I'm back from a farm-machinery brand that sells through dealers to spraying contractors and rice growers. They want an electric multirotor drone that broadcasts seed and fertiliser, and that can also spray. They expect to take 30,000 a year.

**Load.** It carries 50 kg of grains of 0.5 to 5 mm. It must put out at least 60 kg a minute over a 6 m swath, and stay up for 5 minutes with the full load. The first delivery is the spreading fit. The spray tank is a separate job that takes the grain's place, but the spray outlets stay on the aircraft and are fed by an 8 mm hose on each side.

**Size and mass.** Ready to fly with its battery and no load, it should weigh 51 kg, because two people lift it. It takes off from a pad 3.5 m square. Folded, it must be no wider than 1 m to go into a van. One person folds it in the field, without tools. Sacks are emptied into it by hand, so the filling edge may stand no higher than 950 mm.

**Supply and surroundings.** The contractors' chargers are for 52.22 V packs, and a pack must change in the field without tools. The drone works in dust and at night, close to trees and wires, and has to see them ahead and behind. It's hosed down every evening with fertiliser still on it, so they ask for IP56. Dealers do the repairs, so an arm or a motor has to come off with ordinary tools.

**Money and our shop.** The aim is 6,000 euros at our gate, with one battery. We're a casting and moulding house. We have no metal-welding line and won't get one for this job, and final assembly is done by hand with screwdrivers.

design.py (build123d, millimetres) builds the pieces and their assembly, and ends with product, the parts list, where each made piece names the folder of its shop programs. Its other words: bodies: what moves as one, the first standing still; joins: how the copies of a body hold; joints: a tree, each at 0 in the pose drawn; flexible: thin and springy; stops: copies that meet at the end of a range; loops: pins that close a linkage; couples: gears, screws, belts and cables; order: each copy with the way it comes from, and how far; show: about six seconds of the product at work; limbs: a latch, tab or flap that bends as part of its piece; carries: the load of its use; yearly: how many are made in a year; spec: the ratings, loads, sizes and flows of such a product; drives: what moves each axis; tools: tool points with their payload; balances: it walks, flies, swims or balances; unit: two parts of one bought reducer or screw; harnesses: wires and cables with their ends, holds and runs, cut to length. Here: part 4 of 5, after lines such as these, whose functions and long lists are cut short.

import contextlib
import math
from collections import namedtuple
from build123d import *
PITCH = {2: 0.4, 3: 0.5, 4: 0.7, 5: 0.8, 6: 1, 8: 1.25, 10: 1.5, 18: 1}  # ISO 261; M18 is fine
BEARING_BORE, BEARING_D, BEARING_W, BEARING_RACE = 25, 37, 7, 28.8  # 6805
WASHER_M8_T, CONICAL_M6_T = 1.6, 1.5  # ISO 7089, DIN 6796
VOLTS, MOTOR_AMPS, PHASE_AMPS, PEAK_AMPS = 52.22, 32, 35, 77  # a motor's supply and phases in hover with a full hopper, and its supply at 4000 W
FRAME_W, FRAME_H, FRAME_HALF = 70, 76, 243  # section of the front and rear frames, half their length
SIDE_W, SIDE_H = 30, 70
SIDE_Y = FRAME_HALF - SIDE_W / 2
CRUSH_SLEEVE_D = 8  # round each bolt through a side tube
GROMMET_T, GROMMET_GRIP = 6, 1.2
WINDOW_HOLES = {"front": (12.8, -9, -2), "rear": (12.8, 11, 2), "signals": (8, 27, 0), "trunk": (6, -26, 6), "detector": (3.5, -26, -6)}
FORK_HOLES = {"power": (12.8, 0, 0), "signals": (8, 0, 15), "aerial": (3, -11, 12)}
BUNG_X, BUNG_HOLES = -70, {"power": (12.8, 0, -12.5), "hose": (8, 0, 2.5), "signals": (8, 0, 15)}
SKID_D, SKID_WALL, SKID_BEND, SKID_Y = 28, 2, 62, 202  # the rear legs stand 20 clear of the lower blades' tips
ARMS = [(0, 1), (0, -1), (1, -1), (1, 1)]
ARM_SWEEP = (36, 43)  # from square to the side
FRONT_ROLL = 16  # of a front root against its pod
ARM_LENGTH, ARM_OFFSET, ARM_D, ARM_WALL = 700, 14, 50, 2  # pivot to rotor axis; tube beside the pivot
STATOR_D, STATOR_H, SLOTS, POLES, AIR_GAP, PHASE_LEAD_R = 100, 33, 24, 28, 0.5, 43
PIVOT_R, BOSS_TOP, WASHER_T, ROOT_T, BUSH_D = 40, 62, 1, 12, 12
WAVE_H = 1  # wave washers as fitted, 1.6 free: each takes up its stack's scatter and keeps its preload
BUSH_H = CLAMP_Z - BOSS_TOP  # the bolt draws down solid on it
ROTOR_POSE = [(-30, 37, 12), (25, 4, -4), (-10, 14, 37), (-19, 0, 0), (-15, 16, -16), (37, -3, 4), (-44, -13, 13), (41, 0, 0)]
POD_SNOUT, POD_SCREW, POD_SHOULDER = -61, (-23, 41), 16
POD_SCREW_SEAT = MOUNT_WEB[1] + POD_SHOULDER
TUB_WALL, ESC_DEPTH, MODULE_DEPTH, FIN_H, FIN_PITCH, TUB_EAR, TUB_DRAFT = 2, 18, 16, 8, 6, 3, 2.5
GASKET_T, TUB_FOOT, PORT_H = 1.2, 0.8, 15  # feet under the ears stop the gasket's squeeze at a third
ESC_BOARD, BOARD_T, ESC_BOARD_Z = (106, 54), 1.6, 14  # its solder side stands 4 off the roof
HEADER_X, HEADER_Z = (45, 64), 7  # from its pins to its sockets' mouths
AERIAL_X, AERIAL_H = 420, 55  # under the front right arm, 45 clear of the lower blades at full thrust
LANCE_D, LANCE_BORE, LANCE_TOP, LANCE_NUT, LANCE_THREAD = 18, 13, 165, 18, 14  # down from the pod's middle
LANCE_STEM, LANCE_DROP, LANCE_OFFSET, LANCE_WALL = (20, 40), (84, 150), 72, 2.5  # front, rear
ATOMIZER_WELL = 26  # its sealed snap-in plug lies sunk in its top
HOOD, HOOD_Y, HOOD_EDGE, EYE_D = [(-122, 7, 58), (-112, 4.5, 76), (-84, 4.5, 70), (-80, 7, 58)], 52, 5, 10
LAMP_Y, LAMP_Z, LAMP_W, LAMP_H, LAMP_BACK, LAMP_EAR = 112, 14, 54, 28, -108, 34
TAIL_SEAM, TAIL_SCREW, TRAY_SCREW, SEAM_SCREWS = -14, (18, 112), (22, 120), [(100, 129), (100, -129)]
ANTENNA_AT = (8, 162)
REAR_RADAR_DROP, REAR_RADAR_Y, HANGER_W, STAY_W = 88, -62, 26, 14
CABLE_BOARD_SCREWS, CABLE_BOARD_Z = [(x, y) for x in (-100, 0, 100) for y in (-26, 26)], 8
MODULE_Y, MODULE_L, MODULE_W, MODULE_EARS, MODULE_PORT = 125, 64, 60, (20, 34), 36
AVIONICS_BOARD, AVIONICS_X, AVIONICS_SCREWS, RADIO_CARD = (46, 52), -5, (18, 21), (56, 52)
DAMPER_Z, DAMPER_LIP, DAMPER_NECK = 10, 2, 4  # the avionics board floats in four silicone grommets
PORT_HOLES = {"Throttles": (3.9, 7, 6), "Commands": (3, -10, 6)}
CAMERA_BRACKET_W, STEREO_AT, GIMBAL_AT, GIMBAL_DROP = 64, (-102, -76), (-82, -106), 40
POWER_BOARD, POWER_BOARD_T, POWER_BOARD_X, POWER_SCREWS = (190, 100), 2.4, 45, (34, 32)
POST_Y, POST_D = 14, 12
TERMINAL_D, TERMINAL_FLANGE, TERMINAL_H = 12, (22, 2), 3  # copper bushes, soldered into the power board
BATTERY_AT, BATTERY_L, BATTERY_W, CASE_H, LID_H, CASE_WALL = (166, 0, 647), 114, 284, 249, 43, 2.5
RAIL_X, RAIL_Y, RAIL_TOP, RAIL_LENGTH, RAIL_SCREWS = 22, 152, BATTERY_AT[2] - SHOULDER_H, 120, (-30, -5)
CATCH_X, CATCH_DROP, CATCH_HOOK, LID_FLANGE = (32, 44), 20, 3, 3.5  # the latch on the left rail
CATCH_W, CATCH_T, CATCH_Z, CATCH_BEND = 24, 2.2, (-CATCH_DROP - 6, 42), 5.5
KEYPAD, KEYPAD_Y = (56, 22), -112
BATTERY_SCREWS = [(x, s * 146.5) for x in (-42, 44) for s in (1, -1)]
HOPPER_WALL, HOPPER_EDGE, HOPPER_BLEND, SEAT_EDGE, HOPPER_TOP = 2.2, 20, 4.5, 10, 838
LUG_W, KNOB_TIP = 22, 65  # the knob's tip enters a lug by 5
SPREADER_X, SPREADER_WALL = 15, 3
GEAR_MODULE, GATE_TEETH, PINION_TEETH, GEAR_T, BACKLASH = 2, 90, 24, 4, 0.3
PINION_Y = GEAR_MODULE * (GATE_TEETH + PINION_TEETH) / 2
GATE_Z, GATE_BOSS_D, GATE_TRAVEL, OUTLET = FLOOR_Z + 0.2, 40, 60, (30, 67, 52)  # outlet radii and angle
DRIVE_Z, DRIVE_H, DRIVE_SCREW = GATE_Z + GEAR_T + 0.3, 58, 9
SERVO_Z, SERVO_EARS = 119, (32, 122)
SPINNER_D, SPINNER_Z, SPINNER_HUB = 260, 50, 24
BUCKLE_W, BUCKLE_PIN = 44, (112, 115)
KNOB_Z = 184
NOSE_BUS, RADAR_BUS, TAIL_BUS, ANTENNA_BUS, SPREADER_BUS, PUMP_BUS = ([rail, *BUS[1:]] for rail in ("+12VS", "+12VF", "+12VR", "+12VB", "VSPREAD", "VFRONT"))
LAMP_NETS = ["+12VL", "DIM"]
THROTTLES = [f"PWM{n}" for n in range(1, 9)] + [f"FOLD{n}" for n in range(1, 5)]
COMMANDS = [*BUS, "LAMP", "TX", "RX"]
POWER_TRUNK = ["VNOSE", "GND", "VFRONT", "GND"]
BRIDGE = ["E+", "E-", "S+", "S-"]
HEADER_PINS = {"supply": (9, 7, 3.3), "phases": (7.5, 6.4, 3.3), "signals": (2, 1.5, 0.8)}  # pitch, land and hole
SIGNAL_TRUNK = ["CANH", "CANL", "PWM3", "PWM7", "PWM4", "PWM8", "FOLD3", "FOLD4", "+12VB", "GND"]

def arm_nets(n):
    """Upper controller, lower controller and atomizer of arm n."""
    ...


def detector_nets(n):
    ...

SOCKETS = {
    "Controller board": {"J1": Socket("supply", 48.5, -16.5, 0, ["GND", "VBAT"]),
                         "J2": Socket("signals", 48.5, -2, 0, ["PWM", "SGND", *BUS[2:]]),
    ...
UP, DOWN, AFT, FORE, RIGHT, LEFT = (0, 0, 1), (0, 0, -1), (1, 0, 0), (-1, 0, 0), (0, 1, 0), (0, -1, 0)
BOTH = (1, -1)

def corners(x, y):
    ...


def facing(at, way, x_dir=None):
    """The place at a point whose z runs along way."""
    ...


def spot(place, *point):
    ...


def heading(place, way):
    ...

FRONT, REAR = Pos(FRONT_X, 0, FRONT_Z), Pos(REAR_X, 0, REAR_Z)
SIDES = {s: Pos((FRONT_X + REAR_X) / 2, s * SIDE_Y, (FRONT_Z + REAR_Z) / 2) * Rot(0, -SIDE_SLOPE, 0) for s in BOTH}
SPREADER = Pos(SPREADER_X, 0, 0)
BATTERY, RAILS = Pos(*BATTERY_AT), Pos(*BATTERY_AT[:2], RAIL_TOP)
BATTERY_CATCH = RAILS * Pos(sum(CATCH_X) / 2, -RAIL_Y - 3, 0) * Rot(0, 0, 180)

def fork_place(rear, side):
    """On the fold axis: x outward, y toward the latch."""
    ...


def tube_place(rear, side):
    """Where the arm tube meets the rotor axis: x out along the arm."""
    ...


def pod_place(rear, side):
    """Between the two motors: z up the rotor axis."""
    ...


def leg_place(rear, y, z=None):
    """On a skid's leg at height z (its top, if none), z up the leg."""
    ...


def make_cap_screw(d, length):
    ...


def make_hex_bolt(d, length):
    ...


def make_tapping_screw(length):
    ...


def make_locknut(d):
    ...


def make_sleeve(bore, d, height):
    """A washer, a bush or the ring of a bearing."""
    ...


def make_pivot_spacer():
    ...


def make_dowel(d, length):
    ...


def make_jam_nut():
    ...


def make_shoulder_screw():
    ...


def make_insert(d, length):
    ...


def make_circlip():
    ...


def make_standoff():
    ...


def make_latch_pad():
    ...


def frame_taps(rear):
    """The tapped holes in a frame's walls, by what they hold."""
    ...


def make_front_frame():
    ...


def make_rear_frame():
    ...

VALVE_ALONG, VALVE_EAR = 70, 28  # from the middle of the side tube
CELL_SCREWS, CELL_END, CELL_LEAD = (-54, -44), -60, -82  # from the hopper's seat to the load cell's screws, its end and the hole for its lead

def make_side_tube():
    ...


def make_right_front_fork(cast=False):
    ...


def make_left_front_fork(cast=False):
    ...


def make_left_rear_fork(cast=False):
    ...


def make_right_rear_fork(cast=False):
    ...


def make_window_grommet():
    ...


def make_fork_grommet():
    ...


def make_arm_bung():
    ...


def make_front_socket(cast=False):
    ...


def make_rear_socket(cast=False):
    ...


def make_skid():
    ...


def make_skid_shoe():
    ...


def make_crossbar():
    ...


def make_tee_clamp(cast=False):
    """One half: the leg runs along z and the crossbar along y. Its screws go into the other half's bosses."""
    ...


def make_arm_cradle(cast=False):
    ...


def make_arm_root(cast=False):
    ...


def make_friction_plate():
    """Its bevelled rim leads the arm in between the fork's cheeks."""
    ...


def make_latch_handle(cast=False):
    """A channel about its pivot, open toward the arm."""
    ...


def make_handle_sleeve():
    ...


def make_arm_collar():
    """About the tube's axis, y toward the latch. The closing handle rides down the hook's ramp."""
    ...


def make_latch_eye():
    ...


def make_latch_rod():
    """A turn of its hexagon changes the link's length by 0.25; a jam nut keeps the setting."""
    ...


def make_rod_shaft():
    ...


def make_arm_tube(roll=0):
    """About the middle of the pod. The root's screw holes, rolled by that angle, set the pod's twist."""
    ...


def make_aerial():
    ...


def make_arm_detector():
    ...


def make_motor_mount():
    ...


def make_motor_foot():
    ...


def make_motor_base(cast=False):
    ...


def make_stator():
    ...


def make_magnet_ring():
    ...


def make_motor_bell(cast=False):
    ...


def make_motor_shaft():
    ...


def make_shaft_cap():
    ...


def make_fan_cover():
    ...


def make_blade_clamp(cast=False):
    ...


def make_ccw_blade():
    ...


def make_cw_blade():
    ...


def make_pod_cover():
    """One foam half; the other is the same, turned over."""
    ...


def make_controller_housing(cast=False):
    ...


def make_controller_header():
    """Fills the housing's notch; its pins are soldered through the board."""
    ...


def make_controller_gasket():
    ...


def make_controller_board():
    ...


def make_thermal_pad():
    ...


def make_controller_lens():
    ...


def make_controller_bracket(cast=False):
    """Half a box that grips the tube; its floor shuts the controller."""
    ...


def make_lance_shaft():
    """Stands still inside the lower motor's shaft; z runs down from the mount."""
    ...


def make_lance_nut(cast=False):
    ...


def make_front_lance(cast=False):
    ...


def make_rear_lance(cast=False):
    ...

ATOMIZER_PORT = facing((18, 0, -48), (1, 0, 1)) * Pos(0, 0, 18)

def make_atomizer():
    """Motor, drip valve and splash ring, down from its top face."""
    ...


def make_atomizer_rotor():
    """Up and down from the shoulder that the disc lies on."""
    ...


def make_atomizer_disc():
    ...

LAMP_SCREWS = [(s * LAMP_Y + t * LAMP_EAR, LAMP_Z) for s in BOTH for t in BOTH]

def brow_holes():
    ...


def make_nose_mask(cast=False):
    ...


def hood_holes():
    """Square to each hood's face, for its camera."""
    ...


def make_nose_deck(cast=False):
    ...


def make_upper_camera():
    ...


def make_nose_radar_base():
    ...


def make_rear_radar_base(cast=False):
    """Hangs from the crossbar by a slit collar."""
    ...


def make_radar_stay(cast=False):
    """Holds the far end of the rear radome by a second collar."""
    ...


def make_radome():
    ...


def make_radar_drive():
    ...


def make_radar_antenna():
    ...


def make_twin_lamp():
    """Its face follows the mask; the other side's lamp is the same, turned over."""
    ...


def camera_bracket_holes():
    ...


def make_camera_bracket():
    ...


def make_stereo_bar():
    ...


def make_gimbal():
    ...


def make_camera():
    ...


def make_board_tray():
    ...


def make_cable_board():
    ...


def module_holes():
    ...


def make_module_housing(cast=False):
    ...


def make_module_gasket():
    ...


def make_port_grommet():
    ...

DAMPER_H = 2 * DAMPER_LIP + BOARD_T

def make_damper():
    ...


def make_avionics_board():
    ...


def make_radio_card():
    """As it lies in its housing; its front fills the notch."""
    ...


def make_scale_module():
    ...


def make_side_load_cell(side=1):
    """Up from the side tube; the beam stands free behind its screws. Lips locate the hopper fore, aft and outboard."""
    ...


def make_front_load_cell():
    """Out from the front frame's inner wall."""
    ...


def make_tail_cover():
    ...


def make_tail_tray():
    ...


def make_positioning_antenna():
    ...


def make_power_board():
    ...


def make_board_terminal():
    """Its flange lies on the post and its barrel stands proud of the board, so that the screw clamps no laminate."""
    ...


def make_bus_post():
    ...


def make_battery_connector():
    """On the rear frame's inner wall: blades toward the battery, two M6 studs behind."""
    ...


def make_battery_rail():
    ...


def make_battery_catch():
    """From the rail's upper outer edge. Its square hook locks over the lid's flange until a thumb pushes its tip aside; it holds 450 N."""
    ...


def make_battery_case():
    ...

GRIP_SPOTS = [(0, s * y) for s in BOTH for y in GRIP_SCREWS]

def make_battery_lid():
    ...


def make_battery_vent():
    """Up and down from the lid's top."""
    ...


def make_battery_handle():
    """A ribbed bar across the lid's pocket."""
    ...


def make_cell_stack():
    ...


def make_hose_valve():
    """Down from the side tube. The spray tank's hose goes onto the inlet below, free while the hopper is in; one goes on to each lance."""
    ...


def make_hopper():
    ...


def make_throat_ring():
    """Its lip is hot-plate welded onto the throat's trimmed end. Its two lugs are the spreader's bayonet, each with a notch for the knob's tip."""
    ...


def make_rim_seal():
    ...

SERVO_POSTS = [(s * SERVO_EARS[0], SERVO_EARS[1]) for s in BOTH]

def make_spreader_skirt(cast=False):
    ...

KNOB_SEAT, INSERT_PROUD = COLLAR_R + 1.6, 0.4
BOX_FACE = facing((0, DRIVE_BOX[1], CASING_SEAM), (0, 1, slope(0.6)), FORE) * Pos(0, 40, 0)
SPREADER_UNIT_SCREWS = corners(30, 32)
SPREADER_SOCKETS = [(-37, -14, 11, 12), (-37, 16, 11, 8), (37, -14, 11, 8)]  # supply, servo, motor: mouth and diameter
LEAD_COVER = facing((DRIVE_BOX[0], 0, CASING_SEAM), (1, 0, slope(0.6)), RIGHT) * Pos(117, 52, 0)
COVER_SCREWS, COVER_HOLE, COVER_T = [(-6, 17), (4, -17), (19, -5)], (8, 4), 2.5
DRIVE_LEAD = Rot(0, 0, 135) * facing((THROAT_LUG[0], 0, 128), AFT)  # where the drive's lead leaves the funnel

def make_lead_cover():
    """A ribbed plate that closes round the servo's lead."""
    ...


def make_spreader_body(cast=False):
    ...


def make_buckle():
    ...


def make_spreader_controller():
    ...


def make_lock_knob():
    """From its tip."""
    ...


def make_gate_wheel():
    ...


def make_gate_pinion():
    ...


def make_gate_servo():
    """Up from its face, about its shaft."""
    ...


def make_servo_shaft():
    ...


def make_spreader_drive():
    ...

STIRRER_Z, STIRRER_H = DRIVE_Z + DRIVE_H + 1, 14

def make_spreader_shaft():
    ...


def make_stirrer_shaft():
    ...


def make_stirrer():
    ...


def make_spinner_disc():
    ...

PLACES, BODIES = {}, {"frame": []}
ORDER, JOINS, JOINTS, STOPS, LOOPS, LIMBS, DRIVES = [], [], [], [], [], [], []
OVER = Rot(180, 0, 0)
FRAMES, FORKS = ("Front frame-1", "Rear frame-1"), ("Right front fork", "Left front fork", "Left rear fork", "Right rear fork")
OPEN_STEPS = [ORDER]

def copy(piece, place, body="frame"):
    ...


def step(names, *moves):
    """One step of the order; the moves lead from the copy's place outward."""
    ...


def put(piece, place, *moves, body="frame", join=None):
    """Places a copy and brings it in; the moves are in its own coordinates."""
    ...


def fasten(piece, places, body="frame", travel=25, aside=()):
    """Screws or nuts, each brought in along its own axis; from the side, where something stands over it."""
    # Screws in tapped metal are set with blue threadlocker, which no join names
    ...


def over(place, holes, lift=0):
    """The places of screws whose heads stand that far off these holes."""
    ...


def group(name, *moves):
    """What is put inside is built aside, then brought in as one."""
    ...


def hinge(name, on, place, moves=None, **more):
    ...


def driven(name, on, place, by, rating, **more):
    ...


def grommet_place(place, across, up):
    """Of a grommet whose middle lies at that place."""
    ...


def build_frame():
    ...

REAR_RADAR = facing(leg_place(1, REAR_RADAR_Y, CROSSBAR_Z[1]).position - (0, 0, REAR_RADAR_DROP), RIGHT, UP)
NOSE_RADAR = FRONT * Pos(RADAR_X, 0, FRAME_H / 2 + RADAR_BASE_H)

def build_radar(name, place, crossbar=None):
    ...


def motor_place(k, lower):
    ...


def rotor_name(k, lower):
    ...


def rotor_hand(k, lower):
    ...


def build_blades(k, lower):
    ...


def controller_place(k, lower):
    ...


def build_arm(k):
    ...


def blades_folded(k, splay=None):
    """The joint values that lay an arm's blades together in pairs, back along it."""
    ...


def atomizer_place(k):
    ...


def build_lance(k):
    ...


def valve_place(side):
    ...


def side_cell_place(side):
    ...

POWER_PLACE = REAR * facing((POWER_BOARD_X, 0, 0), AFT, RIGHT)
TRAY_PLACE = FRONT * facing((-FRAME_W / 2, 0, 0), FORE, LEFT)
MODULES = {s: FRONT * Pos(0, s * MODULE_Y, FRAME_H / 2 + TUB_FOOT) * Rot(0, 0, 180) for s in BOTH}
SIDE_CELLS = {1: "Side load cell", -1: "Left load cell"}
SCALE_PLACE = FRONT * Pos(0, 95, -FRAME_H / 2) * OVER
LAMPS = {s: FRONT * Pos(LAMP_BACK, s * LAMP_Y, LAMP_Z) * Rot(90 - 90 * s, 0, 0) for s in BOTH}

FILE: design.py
def build_electrics():
    front, rear = frame_taps(0), frame_taps(1)
    with group("connector", (-100, 0, 0)):
        put("Battery connector", REAR * Pos(-FRAME_W / 2, 0, 0))
        for s in BOTH:
            put("Bus post", REAR * facing((-FRAME_W / 2, s * POST_Y, 0), AFT), (0, 0, 20))
    fasten("Screw M4x10", over(REAR, rear["connector"], 4))
    fasten("Standoff", over(REAR, rear["board"]))
    posts = [POWER_PLACE * Pos(s * POST_Y, 0, 0) for s in BOTH]
    with group("power board", (20, 0, 0)):
        board = put("Power board", POWER_PLACE)
        for post in posts:
            put("Board terminal", post, (0, 0, -10), join=(board, "solder"))
    fasten("Screw M4x8", [POWER_PLACE * Pos(x, y, POWER_BOARD_T) for x, y in corners(*POWER_SCREWS)])
    fasten("Conical washer", [post * Pos(0, 0, TERMINAL_H) for post in posts])
    fasten("Screw M6x16", [post * Pos(0, 0, TERMINAL_H + CONICAL_M6_T) for post in posts])
    for s in BOTH:
        with group("right rail" if s > 0 else "left rail", (-30, 0, 0)):
            put("Battery rail", RAILS * Pos(0, s * RAIL_Y, -RAIL_LENGTH / 2) * Rot(90 - 90 * s, 0, 0))
            if s < 0:
                put("Battery catch", BATTERY_CATCH, (0, 20, 0))
                fasten("Screw M3x6", [RAILS * facing((x, -RAIL_Y - 3 - CATCH_T, -CATCH_DROP), LEFT) for x in CATCH_X])
        put(SIDE_CELLS[s], side_cell_place(s), (0, 0, 20))
        fasten("Screw M4x14", [side_cell_place(s) * Pos(x, 0, 10) for x in CELL_SCREWS])
        put("Hose valve", valve_place(s), (0, 0, -20))
        fasten("Screw M4x8", [valve_place(s) * Pos(x, 0, -3) * OVER for x in (-VALVE_EAR, VALVE_EAR)], travel=40)
    fasten("Screw M4x10", over(REAR, rear["rail"], 4))
    put("Front load cell", FRONT * Pos(FRAME_W / 2, 0, 0), (20, 0, 0))
    fasten("Screw M4x10", over(FRONT, front["cell"], 5))

    put("Board tray", TRAY_PLACE, (0, 0, 20))
    fasten("Screw M4x8", over(FRONT, front["tray"], 3))
    put("Cable board", TRAY_PLACE * Pos(0, 0, CABLE_BOARD_Z), (0, 0, 20))
    fasten("Tapping screw 8", [TRAY_PLACE * Pos(x, y, CABLE_BOARD_Z + BOARD_T) for x, y in CABLE_BOARD_SCREWS])
    for module in MODULES.values():
        put("Module gasket", module * Pos(0, 0, -TUB_FOOT), (0, 0, 20), join=(FRAMES[0], "glue"))
    with group("radio", (0, 0, 30)):
        housing = put("Module housing", MODULES[1])
        put("Radio card", MODULES[1], (0, 0, -25), join=(housing, "glue"))  # a bead of sealant round its front
        fasten("Screw M3x6", over(MODULES[1], module_holes(), BOARD_T))
    with group("avionics", (0, 0, 30)):
        housing, seats = put("Module housing", MODULES[-1]), over(MODULES[-1], module_holes())
        with group("avionics board", (0, 0, -25)):
            board = put("Avionics board", MODULES[-1] * Pos(AVIONICS_X, 0, DAMPER_Z - DAMPER_LIP) * OVER)
            for seat in seats:
                put("Damper", seat, (0, 0, 10), join=(board, "snap"))
        fasten("Screw M3x10", [seat * Pos(0, 0, DAMPER_H) for seat in seats])
        put("Port grommet", grommet_place(MODULES[-1] * Pos(MODULE_L / 2 - 1, 0, 0), RIGHT, UP), (0, -20, 0), join=(housing, "glue"))  # bedded in sealant
    fasten("Screw M3x8", over(FRONT, front["module"], TUB_FOOT + TUB_EAR))
    put("Scale module", SCALE_PLACE, (0, 0, 20))
    fasten("Screw M4x8", over(FRONT, front["scale"], 3))

    holes, gimbal = camera_bracket_holes(), FRONT * Pos(GIMBAL_AT[0], 0, GIMBAL_AT[1])
    with group("cameras", (0, 0, -40)):
        put("Camera bracket", FRONT)
        parts = [copy("Gimbal", gimbal), copy("Camera", gimbal * Pos(0, 0, -GIMBAL_DROP), "camera")]
        step(parts, (0, 0, -20))
        fasten("Screw M3x8", over(FRONT, holes["gimbal"]))
        put("Stereo bar", FRONT * Pos(STEREO_AT[0], 0, STEREO_AT[1]), (-20, 0, 0))
        fasten("Screw M3x20", over(FRONT, holes["stereo"], 16))
    fasten("Screw M4x8", over(FRONT, holes["frame"]))
    driven("camera", "frame", gimbal * facing((0, 0, -GIMBAL_DROP), RIGHT), parts, {"rated": 0.05, "peak": 0.1, "speed": 90}, range=[-90, 30])
    build_radar("nose radar", NOSE_RADAR)
    fasten("Screw M4x8", over(FRONT, front["radar"], 3))
    for s in BOTH:
        put("Positioning antenna", REAR * Pos(ANTENNA_AT[0], s * ANTENNA_AT[1], FRAME_H / 2) * Rot(0, 0, 90 - 90 * s), (0, 0, 20))
    fasten("Screw M3x8", over(REAR, rear["antenna"], 3))


def build_shells():
    front, rear = frame_taps(0), frame_taps(1)
    with group("mask", (-140, 0, 0)):
        put("Nose mask", FRONT)
        for lamp in LAMPS.values():
            put("Twin lamp", lamp, (80, 0, 0))
        fasten("Tapping screw 9", [FRONT * facing((LAMP_BACK, y, z), AFT) for y, z in LAMP_SCREWS])
    fasten("Screw M4x8", over(FRONT, front["mask"], 2.5))
    with group("deck", (0, 0, 200)):
        deck = put("Nose deck", FRONT)
        for seat in over(FRONT, hood_holes()):
            put("Upper camera", seat, (0, 0, 20), join=(deck, "glue"))
    fasten("Screw M4x8", over(FRONT, front["deck"], 2.5), travel=50)
    fasten("Tapping screw 9", over(FRONT, brow_holes(), 2.5))
    for piece, holes, *way in (("Tail cover", rear["cover"], (0, 0, 130)), ("Tail tray", rear["tray"], (0, 0, -30), (120, 0, 0))):
        put(piece, REAR, *way)
        fasten("Screw M4x8", over(REAR, holes, 2.5), travel=50)
    fasten("Tapping screw 9", [REAR * Pos(x, y, TAIL_SEAM + 2.5) for x, y in SEAM_SCREWS], travel=90)


def build_payload():
    at = lambda z, x=0, y=0: SPREADER * Pos(x, y, z)
    with group("hopper", (0, 0, 720)):
        put("Hopper", Location())
        put("Throat ring", SPREADER, (0, 0, -30), join=("Hopper-1", "weld"))
        put("Rim seal", Pos(0, 0, HOPPER_TOP), (0, 0, 25), join=("Hopper-1", "press"))
    with group("spreader", (0, 0, -45)):
        put("Spreader skirt", SPREADER)
        put("Gate wheel", at(GATE_Z), (0, 0, 20), body="gate")
        drive = [copy("Spreader drive", at(DRIVE_Z)), copy("Spreader shaft", SPREADER, "spinner")]
        step([*drive, copy("Stirrer shaft", SPREADER, "stirrer")], (0, 0, 100))
        fasten("Screw M4x10", [at(DRIVE_Z - SPREADER_WALL, x, y) * OVER for x, y in corners(DRIVE_SCREW, DRIVE_SCREW)])
        with group("gate servo", (0, 0, 30)):
            servo = [copy("Gate servo", at(SERVO_Z, 0, PINION_Y)), copy("Servo shaft", at(SERVO_Z, 0, PINION_Y), "pinion")]
            step(servo)
            put("Gate pinion", at(GATE_Z, 0, PINION_Y), (0, 0, -15), body="pinion", join=(servo[1], "press"))
        fasten("Tapping screw 9", [at(SERVO_Z + 2.5, x, y) for x, y in SERVO_POSTS])
        for piece, moves, z, seat in (("Stirrer", "stirrer", STIRRER_Z, at(STIRRER_Z + STIRRER_H)), ("Spinner disc", "spinner", SPINNER_Z, at(SPINNER_Z) * OVER)):
            put(piece, at(z), heading(seat, (0, 0, 45)), body=moves)
            put("Washer M8", seat, (0, 0, 20), body=moves)
            fasten("Locknut M8", [seat * Pos(0, 0, WASHER_M8_T)], moves)
        body = put("Spreader body", SPREADER, (0, 0, 100))
        put("Lead grommet", SPREADER * DRIVE_LEAD, (0, 0, 45), join=(body, "press"))  # keeps the grains out of the gears
        put("Lead cover", SPREADER * LEAD_COVER, (0, 0, 15))
        fasten("Tapping screw 8", [SPREADER * LEAD_COVER * Pos(x, y, COVER_T) for x, y in COVER_SCREWS])
        put("Knob insert", SPREADER * facing((0, -KNOB_SEAT - INSERT_PROUD, KNOB_Z), LEFT), (0, 0, 15), join=(body, "press"))  # knurled, and melted in
        for turn in (SPREADER, SPREADER * Rot(0, 0, 180)):
            put("Buckle", turn, (30, 0, 0), join=(body, "snap"))
            put("Buckle pin", turn * facing((BUCKLE_PIN[0], -27.5, BUCKLE_PIN[1]), RIGHT), (0, 0, -65), join=("Spreader skirt-1", "press"))
        put("Spreader controller", SPREADER * BOX_FACE, (0, 0, 20))
        fasten("Tapping screw 9", [SPREADER * BOX_FACE * Pos(x, y, 3) for x, y in SPREADER_UNIT_SCREWS])
    OPEN_STEPS[-1][-1]["turn"] = {"at": SPREADER.position, "axis": UP, "angle": 90}
    put("Lock knob", SPREADER * facing((0, -KNOB_TIP - 0.13, KNOB_Z), LEFT), (0, 0, 20))
    JOINS.extend(["Hopper-1", cell, "rests"] for cell in ("Front load cell-1", "Side load cell-1", "Left load cell-1"))
    # The open gate passes some 70 kg a minute; at 550 rpm the disc throws them over 7 m, for 1.1 N m.
    # The stirrer's 0.9 N m at 22 rpm add 0.05. At higher speeds the gate passes less: 35 kg a minute at 1300 rpm.
    driven("spinner", "frame", at(SPINNER_Z), drive, {"rated": 1.5, "peak": 3, "speed": 1300 * 6})
    hinge("stirrer", "frame", at(STIRRER_Z))
    driven("pinion", "frame", at(GATE_Z, 0, PINION_Y), servo, {"rated": 0.7, "peak": 1.2, "speed": 225}, range=[-GATE_TRAVEL * GATE_TEETH / PINION_TEETH, 0])
    hinge("gate", "frame", at(GATE_Z))


def build_battery():
    with group("battery", (0, 0, 460)):
        case = put("Battery case", BATTERY, body="battery")
        put("Cell stack", BATTERY, (0, 0, 250), body="battery", join=(case, "glue"))
        with group("battery lid", (0, 0, 50)):
            # Silicone sealant beds the lid on its case, and closes round the keypad, the blade socket and the handle's screws
            lid = put("Battery lid", BATTERY, body="battery", join=(case, "glue"))
            put("Battery vent", BATTERY * Pos(0, -KEYPAD_Y, LID_H), (0, 0, 20), body="battery", join=(lid, "press"))
            put("Battery handle", BATTERY * Pos(0, 0, LID_H), (0, 0, 20), body="battery")
            fasten("Screw M4x14", [BATTERY * Pos(x, y, LID_H + 3) for x, y in GRIP_SPOTS], "battery")
            fasten("Locknut M4", [BATTERY * Pos(x, y, LID_H - CASE_WALL) * OVER for x, y in GRIP_SPOTS], "battery", 45)
        fasten("Tapping screw 13", [BATTERY * Pos(x, y, LID_FLANGE) for x, y in BATTERY_SCREWS], "battery")
    root = 4 - CATCH_DROP
    LIMBS.append({"name": "battery latch", "of": "Battery catch-1", "box": [[-CATCH_W, -CATCH_HOOK - 1, root], [CATCH_W, CATCH_T + 1, CATCH_Z[1] + 1]],
                  "at": spot(BATTERY_CATCH, 0, CATCH_T / 2, root), "axis": heading(BATTERY_CATCH, FORE), "range": [0, CATCH_BEND]})
    JOINTS.append({"name": "battery", "type": "slide", "on": "frame", "moves": "battery", "at": BATTERY_AT, "axis": UP, "range": [0, 100], "comes_out": True,
                   "holds_by": "hand", "after": {"battery latch": CATCH_BEND}})
    STOPS.append({"joint": "battery", "at": 0, "between": [case, "Battery rail-1"]})


build_frame()
build_electrics()
for number in range(4):
    build_arm(number)
for number in range(4):
    build_blades(number, 0)
    build_blades(number, 1)
    build_lance(number)
for number in range(4):
    for half in (pod_place(*ARMS[number]), pod_place(*ARMS[number]) * OVER):
        put("Pod cover", half, (0, 80, 0), body=f"arm {number + 1}")
        seats = [half * facing((POD_SCREW[0], POD_SCREW_SEAT, s * POD_SCREW[1]), RIGHT) for s in BOTH]
        fasten("Shoulder screw", seats, f"arm {number + 1}", 50)
build_shells()
build_payload()
build_battery()


# ================================================================ wiring
# VBAT  52.22 V, 345 A: battery (switch, fuse, BMS), blade connector, bus posts, power board, eight XT90 leads.
#       Each feeds a speed controller, whose three phase leads drive one motor: 32 A in hover, 77 A for seconds.
#       Supply and phases end in sealed bullet contacts, which pass the arm's grommets one at a time.
# VAUX  52.22 V behind a 15 A ceramic fuse that breaks 20 kA. VSPREAD (5 A fuse) feeds the spreader's controller, which drives disc and gate;
#       VFRONT (5 A) the front atomizers and the tank's pumps; VAT1 to VAT4 (2 A) an atomizer each; VNOSE (2 A) the cable board's converters.
# 12 V  Six 100 V converters of 1 A, each of which limits its own current. On the power board: +12VR for the tail's radar and detectors, and
#       +12VB for antennas and avionics. On the cable board: +12VF for the nose's radar, +12VS for cameras, scale and detectors,
#       +12VL for the lamps, and +12VN for the avionics.
# +12VA feeds avionics and radio from +12VB and +12VN, through a diode each and by different fuses and trunks, so that either may fail or be shorted.
# CAN   500 kbit/s in twisted pairs; its stubs, 1.4 m at most and 20 m in all, are within the 5.5 and 27.5 m that CiA 301 allows.
#       Each throttle drives an optocoupler, so no motor current returns by the signal ground (SGND).
# The avionics board gives each speed controller its throttle (PWM); all else talks on CAN. The button on the battery cuts every drive.
HARNESSES = []
POWER, CABLE = "Power board-1", "Cable board-1"
COLOURS = ["red", "black", "yellow", "green", "white", "blue", "brown", "grey", "orange", "violet", "pink", "turquoise"]
# Free lengths of each kind of harness, run by run; those across a hinge hold the 50 mm that folding takes.
CUT_LENGTHS = {
    "Front power": [70, 80, 720, 710, 265, 265], "Front signals": [175, 80, 705, 385, 250, 255], "Front hose": [1080, 365],
    "Rear power": [95, 90, 85, 710, 265, 265], "Rear signals": [190, 75, 710, 445, 250, 255], "Rear hose": [905, 435],
    "Motor": [72], "Detector": [240, 150], "Aerial": [195, 500], "Power trunk": [145, 805, 135], "Signal trunk": [145, 805, 130],
    "Right load cell": [525], "Left load cell": [862], "Front load cell": [105], "Scale": [125], "Antenna": [165], "Lamp": [115],
    "Nose radar": [140], "Stereo bar": [95], "Upper camera": [115], "Gimbal": [150], "Throttles": [21, 110], "Commands": [21, 115], "Radio": [105],
    "Rear radar": [115, 135, 85, 85, 285], "Spreader": [420, 85, 275], "Gate servo": [165], "Spreader drive": [66, 125],
}


def via(place, *points):
    return [spot(place, *p) for p in points]


def on_frame(rear, side, *points):
    """Points about a frame: toward its board, out to that side, and up."""
    return via(REAR if rear else FRONT, *((x if rear else -x, side * y, z) for x, y, z in points))


def plug(board, ref, **more):
    return {"board": board, "ref": ref, "keyed": "numbered sleeve", **more}


def end(on, place, at, out, by="lead", **more):
    return {"on": on, "by": by, "at": spot(place, *at), "out": heading(place, out), "keyed": "numbered sleeve", **more}


def hold(place, at, along, **how):
    return {"at": spot(place, *at), "along": heading(place, along), **how}


def gripped(piece, k, hole):
    """In a hole of arm k's grommet."""
    return hold(PLACES[piece][k], (*hole[1:], GROMMET_T / 2), UP, by=f"{piece}-{k + 1}")


def in_window(rear, side, what):
    return gripped("Window grommet", ARMS.index((rear, side)), WINDOW_HOLES[what])


def cable(nets, amps, start="a", to="b", first=1, mm2=0.14, far_nets=None, screened=False):
    """A sheathed cable, of twisted pairs if screened; its supply, ground and phase cores carry the amps."""
    names = [a if a == b else f"{a}>{b}" for a, b in zip(nets, far_nets or nets)]
    cores = [[net, str(first + k), str(1 + k), COLOURS[k], amps if net.startswith(("+", "GND", "U", "V", "W")) else 0.02] for k, net in enumerate(names)]
    kind = f"{len(nets) // 2}x2x{mm2} screened cable" if screened else f"{len(nets)}x{mm2} cable"
    return {"kind": kind, "from": start, "to": to, "cores": cores}


def singles(nets, size, amps, start="a", to="b"):
    colour = lambda k, net: {"GND": "black", "VBAT": "red"}.get(net, COLOURS[k])
    return [[net, f"{start}.{k + 1}", f"{to}.{k + 1}", f"{size} {colour(k, net)}", amps] for k, net in enumerate(nets)]


def harness(name, after, ends, runs, holds=None, **content):
    """A run names ends and holds in turn, with the points that lead from one to the next."""
    lengths = iter(CUT_LENGTHS[name.rstrip(" 12345678")])
    runs = [sum(([stop, next(lengths)] if isinstance(stop, str) else [stop] for stop in run[:-1]), []) + run[-1:] for run in runs]
    HARNESSES.append({"name": name, "after": after, "ends": ends, "holds": holds or {}, "runs": [{"via": run, "cover": "ties"} if run[0] == "window" else run for run in runs], **content})


def lead(name, after, start, way, finish, **content):
    """A harness without branches; its way lists points and holds."""
    holds = {f"h{k}": stop for k, stop in enumerate(way) if isinstance(stop, dict)}
    run = ["a", *(f"h{k}" if isinstance(stop, dict) else stop for k, stop in enumerate(way)), "b"]
    harness(name, after, {"a": start, "b": finish}, [run], holds, **content)


def through_side_tube(side, z):
    """From the rear frame to the front one."""
    return [*on_frame(1, side, (-30, SIDE_Y - 1, z)), *via(SIDES[side], *((x, 0, z) for x in (200, 0, -200))), *on_frame(0, side, (-30, SIDE_Y - 1, z))]


def through_arm(k, z, z_tip, sway, swings=4):
    """From the hinge to the bung, in a wave that holds the slack for folding. Heights are given at both ends."""
    rear, side = ARMS[k]
    mouth = spot(fork_place(rear, side) * Rot(0, 0, ARM_SWEEP[rear]), 50, ARM_OFFSET, z * (-side if rear else side))
    return [mouth, *via(tube_place(rear, side), *((400 * j / swings - 550, sway * (-1) ** j, z + (z_tip - z) * j / swings) for j in range(swings + 1)))]


def on_header(k, lower, ref):
    """A socket of a speed controller's header."""
    socket, box = SOCKETS["Controller board"][ref], controller_place(k, lower)
    how = {"by": "M5 4"} if socket.kind == "signals" else {"by": "bullet", "mm2": 6, "amps": 80, "pitch": HEADER_PINS[socket.kind][0], "keyed": "pins and sockets alternate"}
    return end(f"Controller header-{2 * k + 1 + lower}", box, (HEADER_X[1], -socket.y, HEADER_Z), AFT, row=heading(box, RIGHT), **how)


def wire_arm(k):
    (rear, side), n, kind = ARMS[k], k + 1, ("Front", "Rear")[ARMS[k][0]]
    tip, pod = tube_place(rear, side), pod_place(rear, side)
    flanks = {"upper": tip, "lower": tip * OVER}
    grips = lambda what: {"hinge": gripped("Fork grommet", k, FORK_HOLES[what]), "tip": gripped("Arm bung", k, BUNG_HOLES[what])}

    for lower, (which, flank) in enumerate(flanks.items()):
        motor = motor_place(k, lower)
        lead(f"Motor {n + 4 * lower}", f"@controller of {rotor_name(k, lower)}",
             end(f"Stator-{2 * k + 1 + lower}", motor, (0, PHASE_LEAD_R, 0), DOWN, row=heading(motor, FORE), pitch=5.6), via(flank, (-6, 42, 26), (-24, 39, 15)),
             on_header(k, lower, "J3"), wires=singles("UVW", "AWG10 silicone", PHASE_AMPS))

    ends, feeds, tails, wires = {}, [], [], []
    for lower, (which, flank) in enumerate(flanks.items()):
        ref, way = f"J{10 + n + 4 * lower}", 1 - 2 * lower
        z = SOCKETS["Power board"][ref].y
        ends |= {"feed " + which: plug(POWER, ref), which: on_header(k, lower, "J1")}
        feeds.append(["feed " + which, *on_frame(1, side, (62, 158 if rear else 143, 0.7 * z)), "window"])
        tails.append(["tip", *via(tip, (-15, 13 * way, -8), (30, 10 * way, -6)), *via(flank, (56, 14, -6 - 3 * way), (58, 35, -13), (30, 47, -15), (-5, 42, -15)), which])
        wires += singles(["GND", "VBAT"], "AWG10 silicone", MOTOR_AMPS, "feed " + which, which)
    inside = on_frame(1, side, (8, 200, 2)) if rear else on_frame(1, side, (4, 178, -5), (-2, 208, -5)) + through_side_tube(side, -4)
    runs = [*feeds, ["window", *inside, "hinge", *through_arm(k, 0, -10, 12), "tip"], *tails]
    harness(f"{kind} power {n}", f"Screw M6x85-{n}", ends, runs, grips("power") | {"window": in_window(1, side, "rear" if rear else "front")}, wires=wires)

    nets, top, foot = arm_nets(n), -LANCE_TOP - LANCE_STEM[rear], -LANCE_TOP - LANCE_DROP[rear]
    ends = {"board": plug(POWER if rear else CABLE, f"J{20 + n}", fitted_in_place=True), "atomizer": end(f"Atomizer-{n}", atomizer_place(k), (0, 0, -ATOMIZER_WELL), UP, "M8 4")}
    runs = [["board", *on_frame(rear, side, *([(88, 75, 22), (80, 150, 12)] if rear else [(84, 88, -15), (68, 160, -4)]), (58, 190, 0)), "window",
             *on_frame(rear, side, (8, 212, 8)), "hinge", *through_arm(k, 13, 13, -12, 6 if rear else 4), "tip"],
            ["tip", *via(pod, (-18, 0, 10), (4, 0, -22), (4, 0, -60), (4, 0, -120), (4, 0, top + 10), (-18, 0, top - 22), (10 - LANCE_OFFSET, 0, foot + 20)), "atomizer"]]
    cables = [cable(nets[8:], 1.5, "board", "atomizer", 9, screened=True)]
    for lower, (which, flank) in enumerate(flanks.items()):
        ends[which] = on_header(k, lower, "J2")
        runs.append(["tip", *via(tip, (20, 9 - 18 * lower, 12)), *via(flank, (52, 12, 9 - 18 * lower), (56, 36, 1), (20, 46, 1), (-15, 40, -1)), which])
        cables.append(cable(nets[4 * lower:4 * lower + 4], 0.02, "board", which, 1 + 4 * lower, far_nets=SOCKETS["Controller board"]["J2"].nets, screened=True))
    harness(f"{kind} signals {n}", f"{kind} lance-{k % 2 + 1}", ends, runs, grips("signals") | {"window": in_window(rear, side, "signals")}, cables=cables)

    toward, up = 1 if rear else -1, -side if rear else side
    lead(f"{kind} hose {n}", f"Atomizer-{n}", end(f"Hose valve-{(3 - side) // 2}", valve_place(side), (22 * toward, 0, -20), (toward, 0, 0), "fitting"),
         [*via(fork_place(rear, side), (-24, -110, -up * 55), (-22, -45, -up * 19), (-20, 0, -up * 16)), *through_arm(k, -15, 0, -8), gripped("Arm bung", k, BUNG_HOLES["hose"]),
          *via(pod, (-22, 0, -1), (-2, 0, -28), (-2, 0, -60), (-2, 0, top + 10), (-8, 0, foot + 10))],
         end(f"Atomizer-{n}", atomizer_place(k) * ATOMIZER_PORT, (0, 0, 0), UP, "fitting"), cables=[{"kind": "brown PU hose 8x5", "d": 8, "from": "a", "to": "b"}])


def wire_body():
    ready = "Positioning antenna-2"
    for name, side, ref, content in (("Power trunk", -1, "J3", cable(POWER_TRUNK, 3, mm2=0.5)), ("Signal trunk", 1, "J4", cable(SIGNAL_TRUNK, 0.53, screened=True))):
        lead(name, ready, plug(POWER, ref),
             [*on_frame(1, side, (92, 78, -12), (78, 125, 0)), in_window(1, side, "trunk"), *on_frame(1, side, (-4, 186, 9)), *through_side_tube(side, 8),
              *on_frame(0, side, (-4, 186, 9)), in_window(0, side, "trunk"), *on_frame(0, side, (85, 100, 6))], plug(CABLE, ref, fitted_in_place=True), cables=[content | {"d": WINDOW_HOLES["trunk"][0]}])
    for k, (rear, side) in enumerate(ARMS):
        switch, socket_y = PLACES["Arm detector"][k], abs(SOCKETS["Power board" if rear else "Cable board"][f"J{31 + k}"].x)
        lead(f"Detector {k + 1}", f"Arm detector-{k + 1}", end(f"Arm detector-{k + 1}", switch, (5, 0, 7.5), (-1, 0, 0.3)),
             [*on_frame(rear, side, (-24, 245, -66), (-32, 205, -66), (-14, 168, -50), (-4, 150, -18)), in_window(rear, side, "detector"),
              *on_frame(rear, side, (72, 120, 30 if rear else -28), (74, socket_y + 14, 44 if rear else -28))],
             plug(POWER if rear else CABLE, f"J{31 + k}"), cables=[cable(detector_nets(k + 1), 0.02)])
    for k, side in enumerate(BOTH):
        lead(f"Antenna {k + 1}", ready, end(f"Positioning antenna-{k + 1}", REAR, (ANTENNA_AT[0] + 24, side * ANTENNA_AT[1], FRAME_H / 2 + 8), AFT),
             on_frame(1, side, (58, 145, 48), (76, 90, 54), (76, 50, 48)), plug(POWER, f"J{6 - k}"), cables=[cable(ANTENNA_BUS, 0.1)])
        lead(f"Lamp {k + 1}", ready, plug(CABLE, f"J{10 - k}"), on_frame(0, side, (70, 80, 32), (78, 100, 48), (88, 114, 28)),
             end(f"Twin lamp-{k + 1}", LAMPS[side], (0, 0, 0), AFT, "JST GH 2", row=RIGHT), wires=singles(LAMP_NETS, "AWG26 silicone", 0.42))
        lead(f"Upper camera {k + 1}", ready, plug(CABLE, f"J{16 + k}"), on_frame(0, side, (68, 40, 22), (84, 48, 34), (96, HOOD_Y, 58)),
             end(f"Upper camera-{k + 1}", PLACES["Upper camera"][k], (0, 0, -9), DOWN, "JST SH 4", row=RIGHT), wires=singles(NOSE_BUS, "AWG28 silicone", 0.08))
        cell = side_cell_place(side)
        lead(("Right load cell", "Left load cell")[k], ready, end(SIDE_CELLS[side] + "-1", cell, (CELL_END, 0, 5), FORE),
             [*via(cell, (CELL_LEAD, 0, -1), (CELL_LEAD - 30, 0, -18)), *through_side_tube(side, 9)[3:], *on_frame(0, side, (-12, 200, 0)),
              *([] if side > 0 else on_frame(0, 1, (-8, -100, -20), (-8, 100, -20))),
              *on_frame(0, 1, (-8, 160, -36), (-35, 150, -60), (-52, 120 + 8 * side, -48))],
             end("Scale module-1", SCALE_PLACE, (22.6, -9 - 9 * side, 8), AFT, "JST GH 4", row=RIGHT), cables=[cable(BRIDGE, 0)])
    lead("Front load cell", ready, end("Front load cell-1", FRONT, (FRAME_W / 2 + 12, 11, -15), RIGHT), on_frame(0, 1, (-58, 45, -28), (-54, 72, -44)),
         end("Scale module-1", SCALE_PLACE, (22.6, 18, 8), AFT, "JST GH 4", row=RIGHT), cables=[cable(BRIDGE, 0)])
    lead("Scale", ready, end("Scale module-1", SCALE_PLACE, (-22.6, 10, 8), FORE), on_frame(0, 1, (60, 78, -44), (78, 42, -24)), plug(CABLE, "J8"), cables=[cable(NOSE_BUS, 0.1)])
    lead("Nose radar", ready, end("Radar drive-2", NOSE_RADAR, (0, 0, -6), DOWN), on_frame(0, -1, (45, 8, 68), (72, 20, 40), (74, 24, 16)), plug(CABLE, "J6"), cables=[cable(RADAR_BUS, 0.83)])
    lead("Stereo bar", ready, end("Stereo bar-1", FRONT, (STEREO_AT[0], -45, STEREO_AT[1]), AFT), on_frame(0, -1, (80, 42, -60), (76, 32, -28)), plug(CABLE, "J14"), cables=[cable(NOSE_BUS, 0.25)])
    lead("Gimbal", ready, end("Gimbal-1", FRONT, (GIMBAL_AT[0] + 8, 21, GIMBAL_AT[1] - 6), RIGHT), on_frame(0, 1, (72, 46, -98), (72, 28, -62), (76, 8, -26)), plug(CABLE, "J15"), cables=[cable(NOSE_BUS, 0.25)])
    for name, near, far, nets, way in (("Throttles", "J1", "J11", THROTTLES, [(58, 126, 48), (78, 96, 36)]), ("Commands", "J2", "J12", ["+12V>+12VA", *COMMANDS[1:]], [(56, 105, 52), (76, 66, 42)])):
        lead(name, ready, plug("Avionics board-1", near, after="Port grommet-1", fitted_in_place=True), [gripped("Port grommet", 0, PORT_HOLES[name]), *on_frame(0, -1, *way)], plug(CABLE, far), wires=singles(nets, "AWG28 silicone", 0.2))
    lead("Radio", ready, end("Radio card-1", MODULES[1], (MODULE_L / 2 + 2, 6, 9), AFT, row=RIGHT), on_frame(0, 1, (56, 110, 50), (74, 80, 40)),
         plug(CABLE, "J13"), wires=singles(SOCKETS["Cable board"]["J13"].nets, "AWG28 silicone", 0.33))
    tip = tube_place(*ARMS[0])
    lead("Aerial", "Screw M6x85-1", end("Radio card-1", MODULES[1], (MODULE_L / 2 + 2, -7, 8), AFT, "SMA", fitted_in_place=True),
         [*on_frame(0, 1, (66, 146, 40), (56, 176, 10), (34, 181, 2), (12, 200, 8)), gripped("Fork grommet", 0, FORK_HOLES["aerial"]), *through_arm(0, 12, -20, 15)[:4]],
         end("Aerial-1", tip, (AERIAL_X - ARM_LENGTH - 4, 0, 9 - ARM_D / 2), FORE), cables=[{"kind": "coax RG174", "d": 2.8, "from": "a", "to": "b"}])

    leg_tie = lambda side, z: hold(leg_place(1, side * SKID_Y, z), (0, -side * (SKID_D / 2 + 3), 0), UP, tie=f"Skid-{(3 - side) // 2}")
    up_the_leg = lambda side: [leg_tie(side, 420), leg_tie(side, 500), *on_frame(1, side, (-14, 168, -72), (8, 148, -50), (50, 130, -50), (84, 96, -44), (88, 68, -38))]
    lead("Rear radar", ready, end("Radar drive-1", REAR_RADAR, (0, 0, -6), DOWN), [*via(REAR_RADAR, (20, 0, -44), (58, 0, -42)), hold(REAR_RADAR, (REAR_RADAR_DROP - 12.5, 0, -60), DOWN, tie="Crossbar-2"), *via(REAR_RADAR, (84, -22, -96), (122, -16, -124)), leg_tie(-1, 340), *up_the_leg(-1)],
         plug(POWER, "J8"), cables=[cable(TAIL_BUS, 0.83)])
    unit, controller, (supply, servo, motor) = SPREADER * BOX_FACE, "Spreader controller-1", SPREADER_SOCKETS
    socket_end = lambda socket_at, by, **more: end(controller, unit, socket_at[:3], (math.copysign(1, socket_at[0]), 0, 0), by, **more)
    lead("Spreader", ready, socket_end(supply, "M12 4", after="Lock knob-1"), [Vector(190, 170, 180), Vector(290, 185, 300), Vector(338, 190, 360), *up_the_leg(1)],
         plug(POWER, "J7"), cables=[cable(SPREADER_BUS, 4, mm2=0.5)])
    lead("Gate servo", "Spreader controller-1", end("Gate servo-1", SPREADER, (-5, 125, SERVO_Z + 42), UP), via(SPREADER, (12, 125, 177), (60, 125, 176), (98, 140, 176)),
         socket_end(servo, "M8 3", fitted_in_place=True), cables=[cable(["+12V", "GND", "PULSE"], 1)])
    lead("Spreader drive", "Spreader controller-1", end("Spreader drive-1", SPREADER * Rot(0, 0, 135), (25, 0, 128), AFT), [hold(SPREADER * DRIVE_LEAD, (0, 0, 18.5), UP, by="Lead grommet-1"), *via(SPREADER, (-104, 130, 136))],
         socket_end(motor, "M8 3", fitted_in_place=True), cables=[cable("UVW", 3.5, mm2=0.25)])


for number in range(4):
    wire_arm(number)
wire_body()


# ================================================================ finishes, bought units and threads
BLACK, DARK, GREY = "#202225 plastic", "#363c44 plastic", "#a4a9a8 plastic"
BLACK_COAT, DARK_COAT, ANODISED = "#1d1f22 paint", "#343a42 paint", "black anodised"
ARM_TUBE = "carbon fibre tube 50 x 46 x 682, its ends ground over an insulating glass ply, drilled"
ROTOR_MOTOR = "frameless outrunner motor, stator 100 x 33, 48 rpm/V, 52 V 4000 W"
ATOMIZER_UNIT = "atomizer motor with driver and drip valve, 52 V 80 W, 14000 rpm, 8 mm hose port, M8 socket"
RADAR_UNIT = "rotating phased-array radar scanner with motor, 12 V 10 W"
CAMERA_UNIT = "camera on a one-axis gimbal motor, 12 V 3 W"
SPREADER_UNIT = "sealed planetary gear motor 52 V 200 W: 1300 rpm at the lower shaft, and a further 25:1 reducer to the upper"
SERVO_UNIT = "waterproof servo 12 V 1.2 N m, 270 degrees"


def threads(holes):
    return [{"male": False, "d": h.d, "pitch": PITCH[h.d], "from": h.at, "to": Vector(h.at) + Vector(h.along) * h.tap} for h in holes if h.tap]


def male(d, z0, z1):
    return {"male": True, "d": d, "pitch": PITCH[d], "from": [0, 0, z0], "to": [0, 0, z1]}


STRETCHED = {f"{rotor_name(k, lower)} blade {blade_name}": -lag for k in range(4) for lower in (0, 1) for blade_name, lag in zip("ab", ROTOR_POSE[2 * k + lower][1:])}


def parked(turns, splay=None):
    """Every blade folded, after so many turns; the rear arms' at that splay."""
    return {name: value + running(turns).get(name, 0) for k in range(4) for name, value in blades_folded(k, splay if ARMS[k][0] else None).items()}


def running(turns):
    """Every rotor, disc and scanner after so many turns."""
    rotors = {rotor_name(k, lower): 360 * turns * rotor_hand(k, lower) for k in range(4) for lower in (0, 1)}
    return rotors | {name: 360 * turns for name in ("spinner", "nose radar", "rear radar", *(f"atomizer {k + 1}" for k in range(4)))}


if __name__ == "__main__":
    def each(piece, shape):
        return [place * shape for place in PLACES[piece]]

    assembly = Compound(children=[
        *each("Front frame", make_front_frame()),  # Front frame
        *each("Rear frame", make_rear_frame()),  # Rear frame
        *each("Side tube", make_side_tube()),  # Side tube
        *each("Skid", make_skid()),  # Skid
        *each("Skid shoe", make_skid_shoe()),  # Skid shoe
        *each("Crossbar", make_crossbar()),  # Crossbar
        *each("Right front fork", make_right_front_fork()),  # Right front fork
        *each("Left front fork", make_left_front_fork()),  # Left front fork
        *each("Left rear fork", make_left_rear_fork()),  # Left rear fork

        *each("Right rear fork", make_right_rear_fork()),  # Right rear fork
        *each("Front socket", make_front_socket()),  # Front socket
        *each("Rear socket", make_rear_socket()),  # Rear socket
        *each("Arm root", make_arm_root()),  # Arm root
        *each("Latch handle", make_latch_handle()),  # Latch handle
        *each("Handle sleeve", make_handle_sleeve()),  # Handle sleeve
        *each("Arm collar", make_arm_collar()),  # Arm collar
        *each("Tee clamp", make_tee_clamp()),  # Tee clamp
        *each("Arm cradle", make_arm_cradle()),  # Arm cradle
        *each("Friction plate", make_friction_plate()),  # Friction plate
        *each("Latch eye", make_latch_eye()),  # Latch eye
        *each("Latch rod", make_latch_rod()),  # Latch rod
        *each("Rod shaft", make_rod_shaft()),  # Rod shaft
        *each("Motor mount", make_motor_mount()),  # Motor mount
        *each("Motor foot", make_motor_foot()),  # Motor foot
        *each("Motor base", make_motor_base()),  # Motor base
        *each("Motor bell", make_motor_bell()),  # Motor bell
        *each("Blade clamp", make_blade_clamp()),  # Blade clamp
        *each("Controller housing", make_controller_housing()),  # Controller housing
        *each("Module housing", make_module_housing()),  # Module housing
        *each("Motor shaft", make_motor_shaft()),  # Motor shaft
        *each("Shaft cap", make_shaft_cap()),  # Shaft cap
        *each("Fan cover", make_fan_cover()),  # Fan cover
        *each("CCW blade", make_ccw_blade()),  # CCW blade
        *each("CW blade", make_cw_blade()),  # CW blade
        *each("Window grommet", make_window_grommet()),  # Window grommet
        *each("Fork grommet", make_fork_grommet()),  # Fork grommet
        *each("Arm bung", make_arm_bung()),  # Arm bung
        *each("Port grommet", make_port_grommet()),  # Port grommet
        *each("Pod cover", make_pod_cover()),  # Pod cover
        *each("Controller bracket", make_controller_bracket()),  # Controller bracket
        *each("Controller lens", make_controller_lens()),  # Controller lens
        *each("Thermal pad", make_thermal_pad()),  # Thermal pad
        *each("Controller gasket", make_controller_gasket()),  # Controller gasket
        *each("Module gasket", make_module_gasket()),  # Module gasket
        *each("Controller board", make_controller_board()),  # Controller board
        *each("Power board", make_power_board()),  # Power board
        *each("Cable board", make_cable_board()),  # Cable board
        *each("Avionics board", make_avionics_board()),  # Avionics board
        *each("Lance shaft", make_lance_shaft()),  # Lance shaft
        *each("Lance nut", make_lance_nut()),  # Lance nut
        *each("Front lance", make_front_lance()),  # Front lance
        *each("Rear lance", make_rear_lance()),  # Rear lance
        *each("Atomizer disc", make_atomizer_disc()),  # Atomizer disc
        *each("Nose mask", make_nose_mask()),  # Nose mask
        *each("Nose deck", make_nose_deck()),  # Nose deck
        *each("Tail cover", make_tail_cover()),  # Tail cover
        *each("Tail tray", make_tail_tray()),  # Tail tray
        *each("Radome", make_radome()),  # Radome
        *each("Nose radar base", make_nose_radar_base()),  # Nose radar base
        *each("Rear radar base", make_rear_radar_base()),  # Rear radar base
        *each("Radar stay", make_radar_stay()),  # Radar stay
        *each("Camera bracket", make_camera_bracket()),  # Camera bracket
        *each("Board tray", make_board_tray()),  # Board tray
        *each("Bus post", make_bus_post()),  # Bus post
        *each("Battery rail", make_battery_rail()),  # Battery rail
        *each("Battery case", make_battery_case()),  # Battery case
        *each("Battery lid", make_battery_lid()),  # Battery lid
        *each("Battery handle", make_battery_handle()),  # Battery handle
        *each("Battery catch", make_battery_catch()),  # Battery catch
        *each("Hopper", make_hopper()),  # Hopper
        *each("Throat ring", make_throat_ring()),  # Throat ring
        *each("Rim seal", make_rim_seal()),  # Rim seal
        *each("Spreader skirt", make_spreader_skirt()),  # Spreader skirt
        *each("Spreader body", make_spreader_body()),  # Spreader body
        *each("Lead cover", make_lead_cover()),  # Lead cover
        *each("Stirrer", make_stirrer()),  # Stirrer
        *each("Spinner disc", make_spinner_disc()),  # Spinner disc
        *each("Buckle", make_buckle()),  # Buckle
        *each("Gate wheel", make_gate_wheel()),  # Gate wheel
        *each("Gate pinion", make_gate_pinion()),  # Gate pinion
        *each("Arm tube", make_arm_tube()),  # Arm tube
        *each("Right front tube", make_arm_tube(FRONT_ROLL)),  # Right front tube
        *each("Left front tube", make_arm_tube(-FRONT_ROLL)),  # Left front tube
        *each("Stator", make_stator()),  # Stator
        *each("Magnet ring", make_magnet_ring()),  # Magnet ring
        *each("Bearing outer", make_sleeve(BEARING_RACE + 0.1, BEARING_D, BEARING_W)),  # Bearing outer
        *each("Bearing inner", make_sleeve(BEARING_BORE, BEARING_RACE, BEARING_W)),  # Bearing inner
        *each("Circlip", make_circlip()),  # Circlip
        *each("Bearing spring", make_sleeve(BEARING_BORE + 0.2, 28.6, WAVE_H)),  # Bearing spring
        *each("Blade washer", make_sleeve(BUSH_D + 0.2, 28, WASHER_T)),  # Blade washer
        *each("Blade spring", make_sleeve(BUSH_D + 0.2, 26, WAVE_H)),  # Blade spring
        *each("Blade bush", make_sleeve(8.05, BUSH_D, BUSH_H)),  # Blade bush
        *each("Latch pad", make_latch_pad()),  # Latch pad
        *each("Link pin", make_dowel(6.1, 26)),  # Link pin
        *each("Buckle pin", make_dowel(3.1, 55)),  # Buckle pin
        *each("Arm detector", make_arm_detector()),  # Arm detector
        *each("Aerial", make_aerial()),  # Aerial
        *each("Controller header", make_controller_header()),  # Controller header
        *each("Atomizer", make_atomizer()),  # Atomizer
        *each("Atomizer rotor", make_atomizer_rotor()),  # Atomizer rotor
        *each("Radar drive", make_radar_drive()),  # Radar drive
        *each("Radar antenna", make_radar_antenna()),  # Radar antenna
        *each("Twin lamp", make_twin_lamp()),  # Twin lamp
        *each("Stereo bar", make_stereo_bar()),  # Stereo bar
        *each("Upper camera", make_upper_camera()),  # Upper camera
        *each("Gimbal", make_gimbal()),  # Gimbal
        *each("Camera", make_camera()),  # Camera
        *each("Radio card", make_radio_card()),  # Radio card
        *each("Damper", make_damper()),  # Damper
        *each("Scale module", make_scale_module()),  # Scale module
        *each("Side load cell", make_side_load_cell()),  # Side load cell
        *each("Left load cell", make_side_load_cell(-1)),  # Left load cell
        *each("Front load cell", make_front_load_cell()),  # Front load cell
        *each("Positioning antenna", make_positioning_antenna()),  # Positioning antenna
        *each("Battery connector", make_battery_connector()),  # Battery connector
        *each("Board terminal", make_board_terminal()),  # Board terminal
        *each("Cell stack", make_cell_stack()),  # Cell stack
        *each("Battery vent", make_battery_vent()),  # Battery vent
        *each("Hose valve", make_hose_valve()),  # Hose valve
        *each("Spreader drive", make_spreader_drive()),  # Spreader drive
        *each("Spreader shaft", make_spreader_shaft()),  # Spreader shaft
        *each("Stirrer shaft", make_stirrer_shaft()),  # Stirrer shaft
        *each("Gate servo", make_gate_servo()),  # Gate servo
        *each("Servo shaft", make_servo_shaft()),  # Servo shaft
        *each("Spreader controller", make_spreader_controller()),  # Spreader controller
        *each("Lock knob", make_lock_knob()),  # Lock knob
        *each("Standoff", make_standoff()),  # Standoff
        *each("Screw M2x5", make_cap_screw(2, 5)),  # Screw M2x5
        *each("Screw M2x10", make_cap_screw(2, 10)),  # Screw M2x10
        *each("Screw M3x6", make_cap_screw(3, 6)),  # Screw M3x6
        *each("Screw M3x8", make_cap_screw(3, 8)),  # Screw M3x8
        *each("Screw M3x10", make_cap_screw(3, 10)),  # Screw M3x10
        *each("Screw M3x20", make_cap_screw(3, 20)),  # Screw M3x20
        *each("Screw M3x40", make_cap_screw(3, 40)),  # Screw M3x40
        *each("Screw M4x8", make_cap_screw(4, 8)),  # Screw M4x8
        *each("Screw M4x10", make_cap_screw(4, 10)),  # Screw M4x10
        *each("Screw M4x14", make_cap_screw(4, 14)),  # Screw M4x14
        *each("Screw M4x18", make_cap_screw(4, 18)),  # Screw M4x18
        *each("Screw M4x35", make_cap_screw(4, 35)),  # Screw M4x35
        *each("Screw M5x10", make_cap_screw(5, 10)),  # Screw M5x10
        *each("Screw M5x45", make_cap_screw(5, 45)),  # Screw M5x45
        *each("Screw M6x16", make_cap_screw(6, 16)),  # Screw M6x16
        *each("Screw M6x25", make_cap_screw(6, 25)),  # Screw M6x25
        *each("Screw M6x85", make_cap_screw(6, 85)),  # Screw M6x85
        *each("Blade bolt", make_hex_bolt(8, 35)),  # Blade bolt
        *each("Pivot bolt", make_hex_bolt(10, 90)),  # Pivot bolt
        *each("Hose bush", make_sleeve(15.4, 17.6, 8)),  # Hose bush
        *each("Lead grommet", make_sleeve(4.3, 8.4, 37)),  # Lead grommet
        *each("Pivot spacer", make_pivot_spacer()),  # Pivot spacer
        *each("Shoulder screw", make_shoulder_screw()),  # Shoulder screw
        *each("Jam nut", make_jam_nut()),  # Jam nut
        *each("Locknut M4", make_locknut(4)),  # Locknut M4
        *each("Locknut M5", make_locknut(5)),  # Locknut M5
        *each("Locknut M6", make_locknut(6)),  # Locknut M6
        *each("Locknut M8", make_locknut(8)),  # Locknut M8
        *each("Locknut M10", make_locknut(10)),  # Locknut M10
        *each("Knob insert", make_insert(6, 6)),  # Knob insert
        *each("Crush sleeve", make_sleeve(5.3, CRUSH_SLEEVE_D - 0.05, SIDE_W)),  # Crush sleeve
        *each("Washer M5", make_sleeve(5.3, 10, 1)),  # Washer M5
        *each("Washer M8", make_sleeve(8.4, 16, WASHER_M8_T)),  # Washer M8
        *each("Conical washer", make_sleeve(6.4, 14, CONICAL_M6_T)),  # Conical washer
        *each("Tapping screw 8", make_tapping_screw(8)),  # Tapping screw 8
        *each("Tapping screw 9", make_tapping_screw(9.5)),  # Tapping screw 9
        *each("Tapping screw 13", make_tapping_screw(13)),  # Tapping screw 13
    ])

product = {
    "name": "Coaxial eight-rotor spraying and spreading drone",
    "yearly": 30000,
    "pieces": {
        "Front frame": {"folder": "front_frame", "material": "aluminium 6061-T6", "finish": ANODISED},
        "Rear frame": {"folder": "rear_frame", "material": "aluminium 6061-T6", "finish": ANODISED},
        "Side tube": {"folder": "side_tube", "material": "aluminium 6061-T6", "finish": ANODISED},
        "Skid": {"folder": "skid", "material": "aluminium 6061-T6", "finish": ANODISED},
        "Skid shoe": {"folder": "skid_shoe", "material": "rubber EPDM", "finish": "black rubber"},
        "Crossbar": {"folder": "crossbar", "material": "aluminium 6061-T6", "finish": ANODISED},
        "Right front fork": {"folder": "right_front_fork", "material": "aluminium A380", "finish": BLACK_COAT},
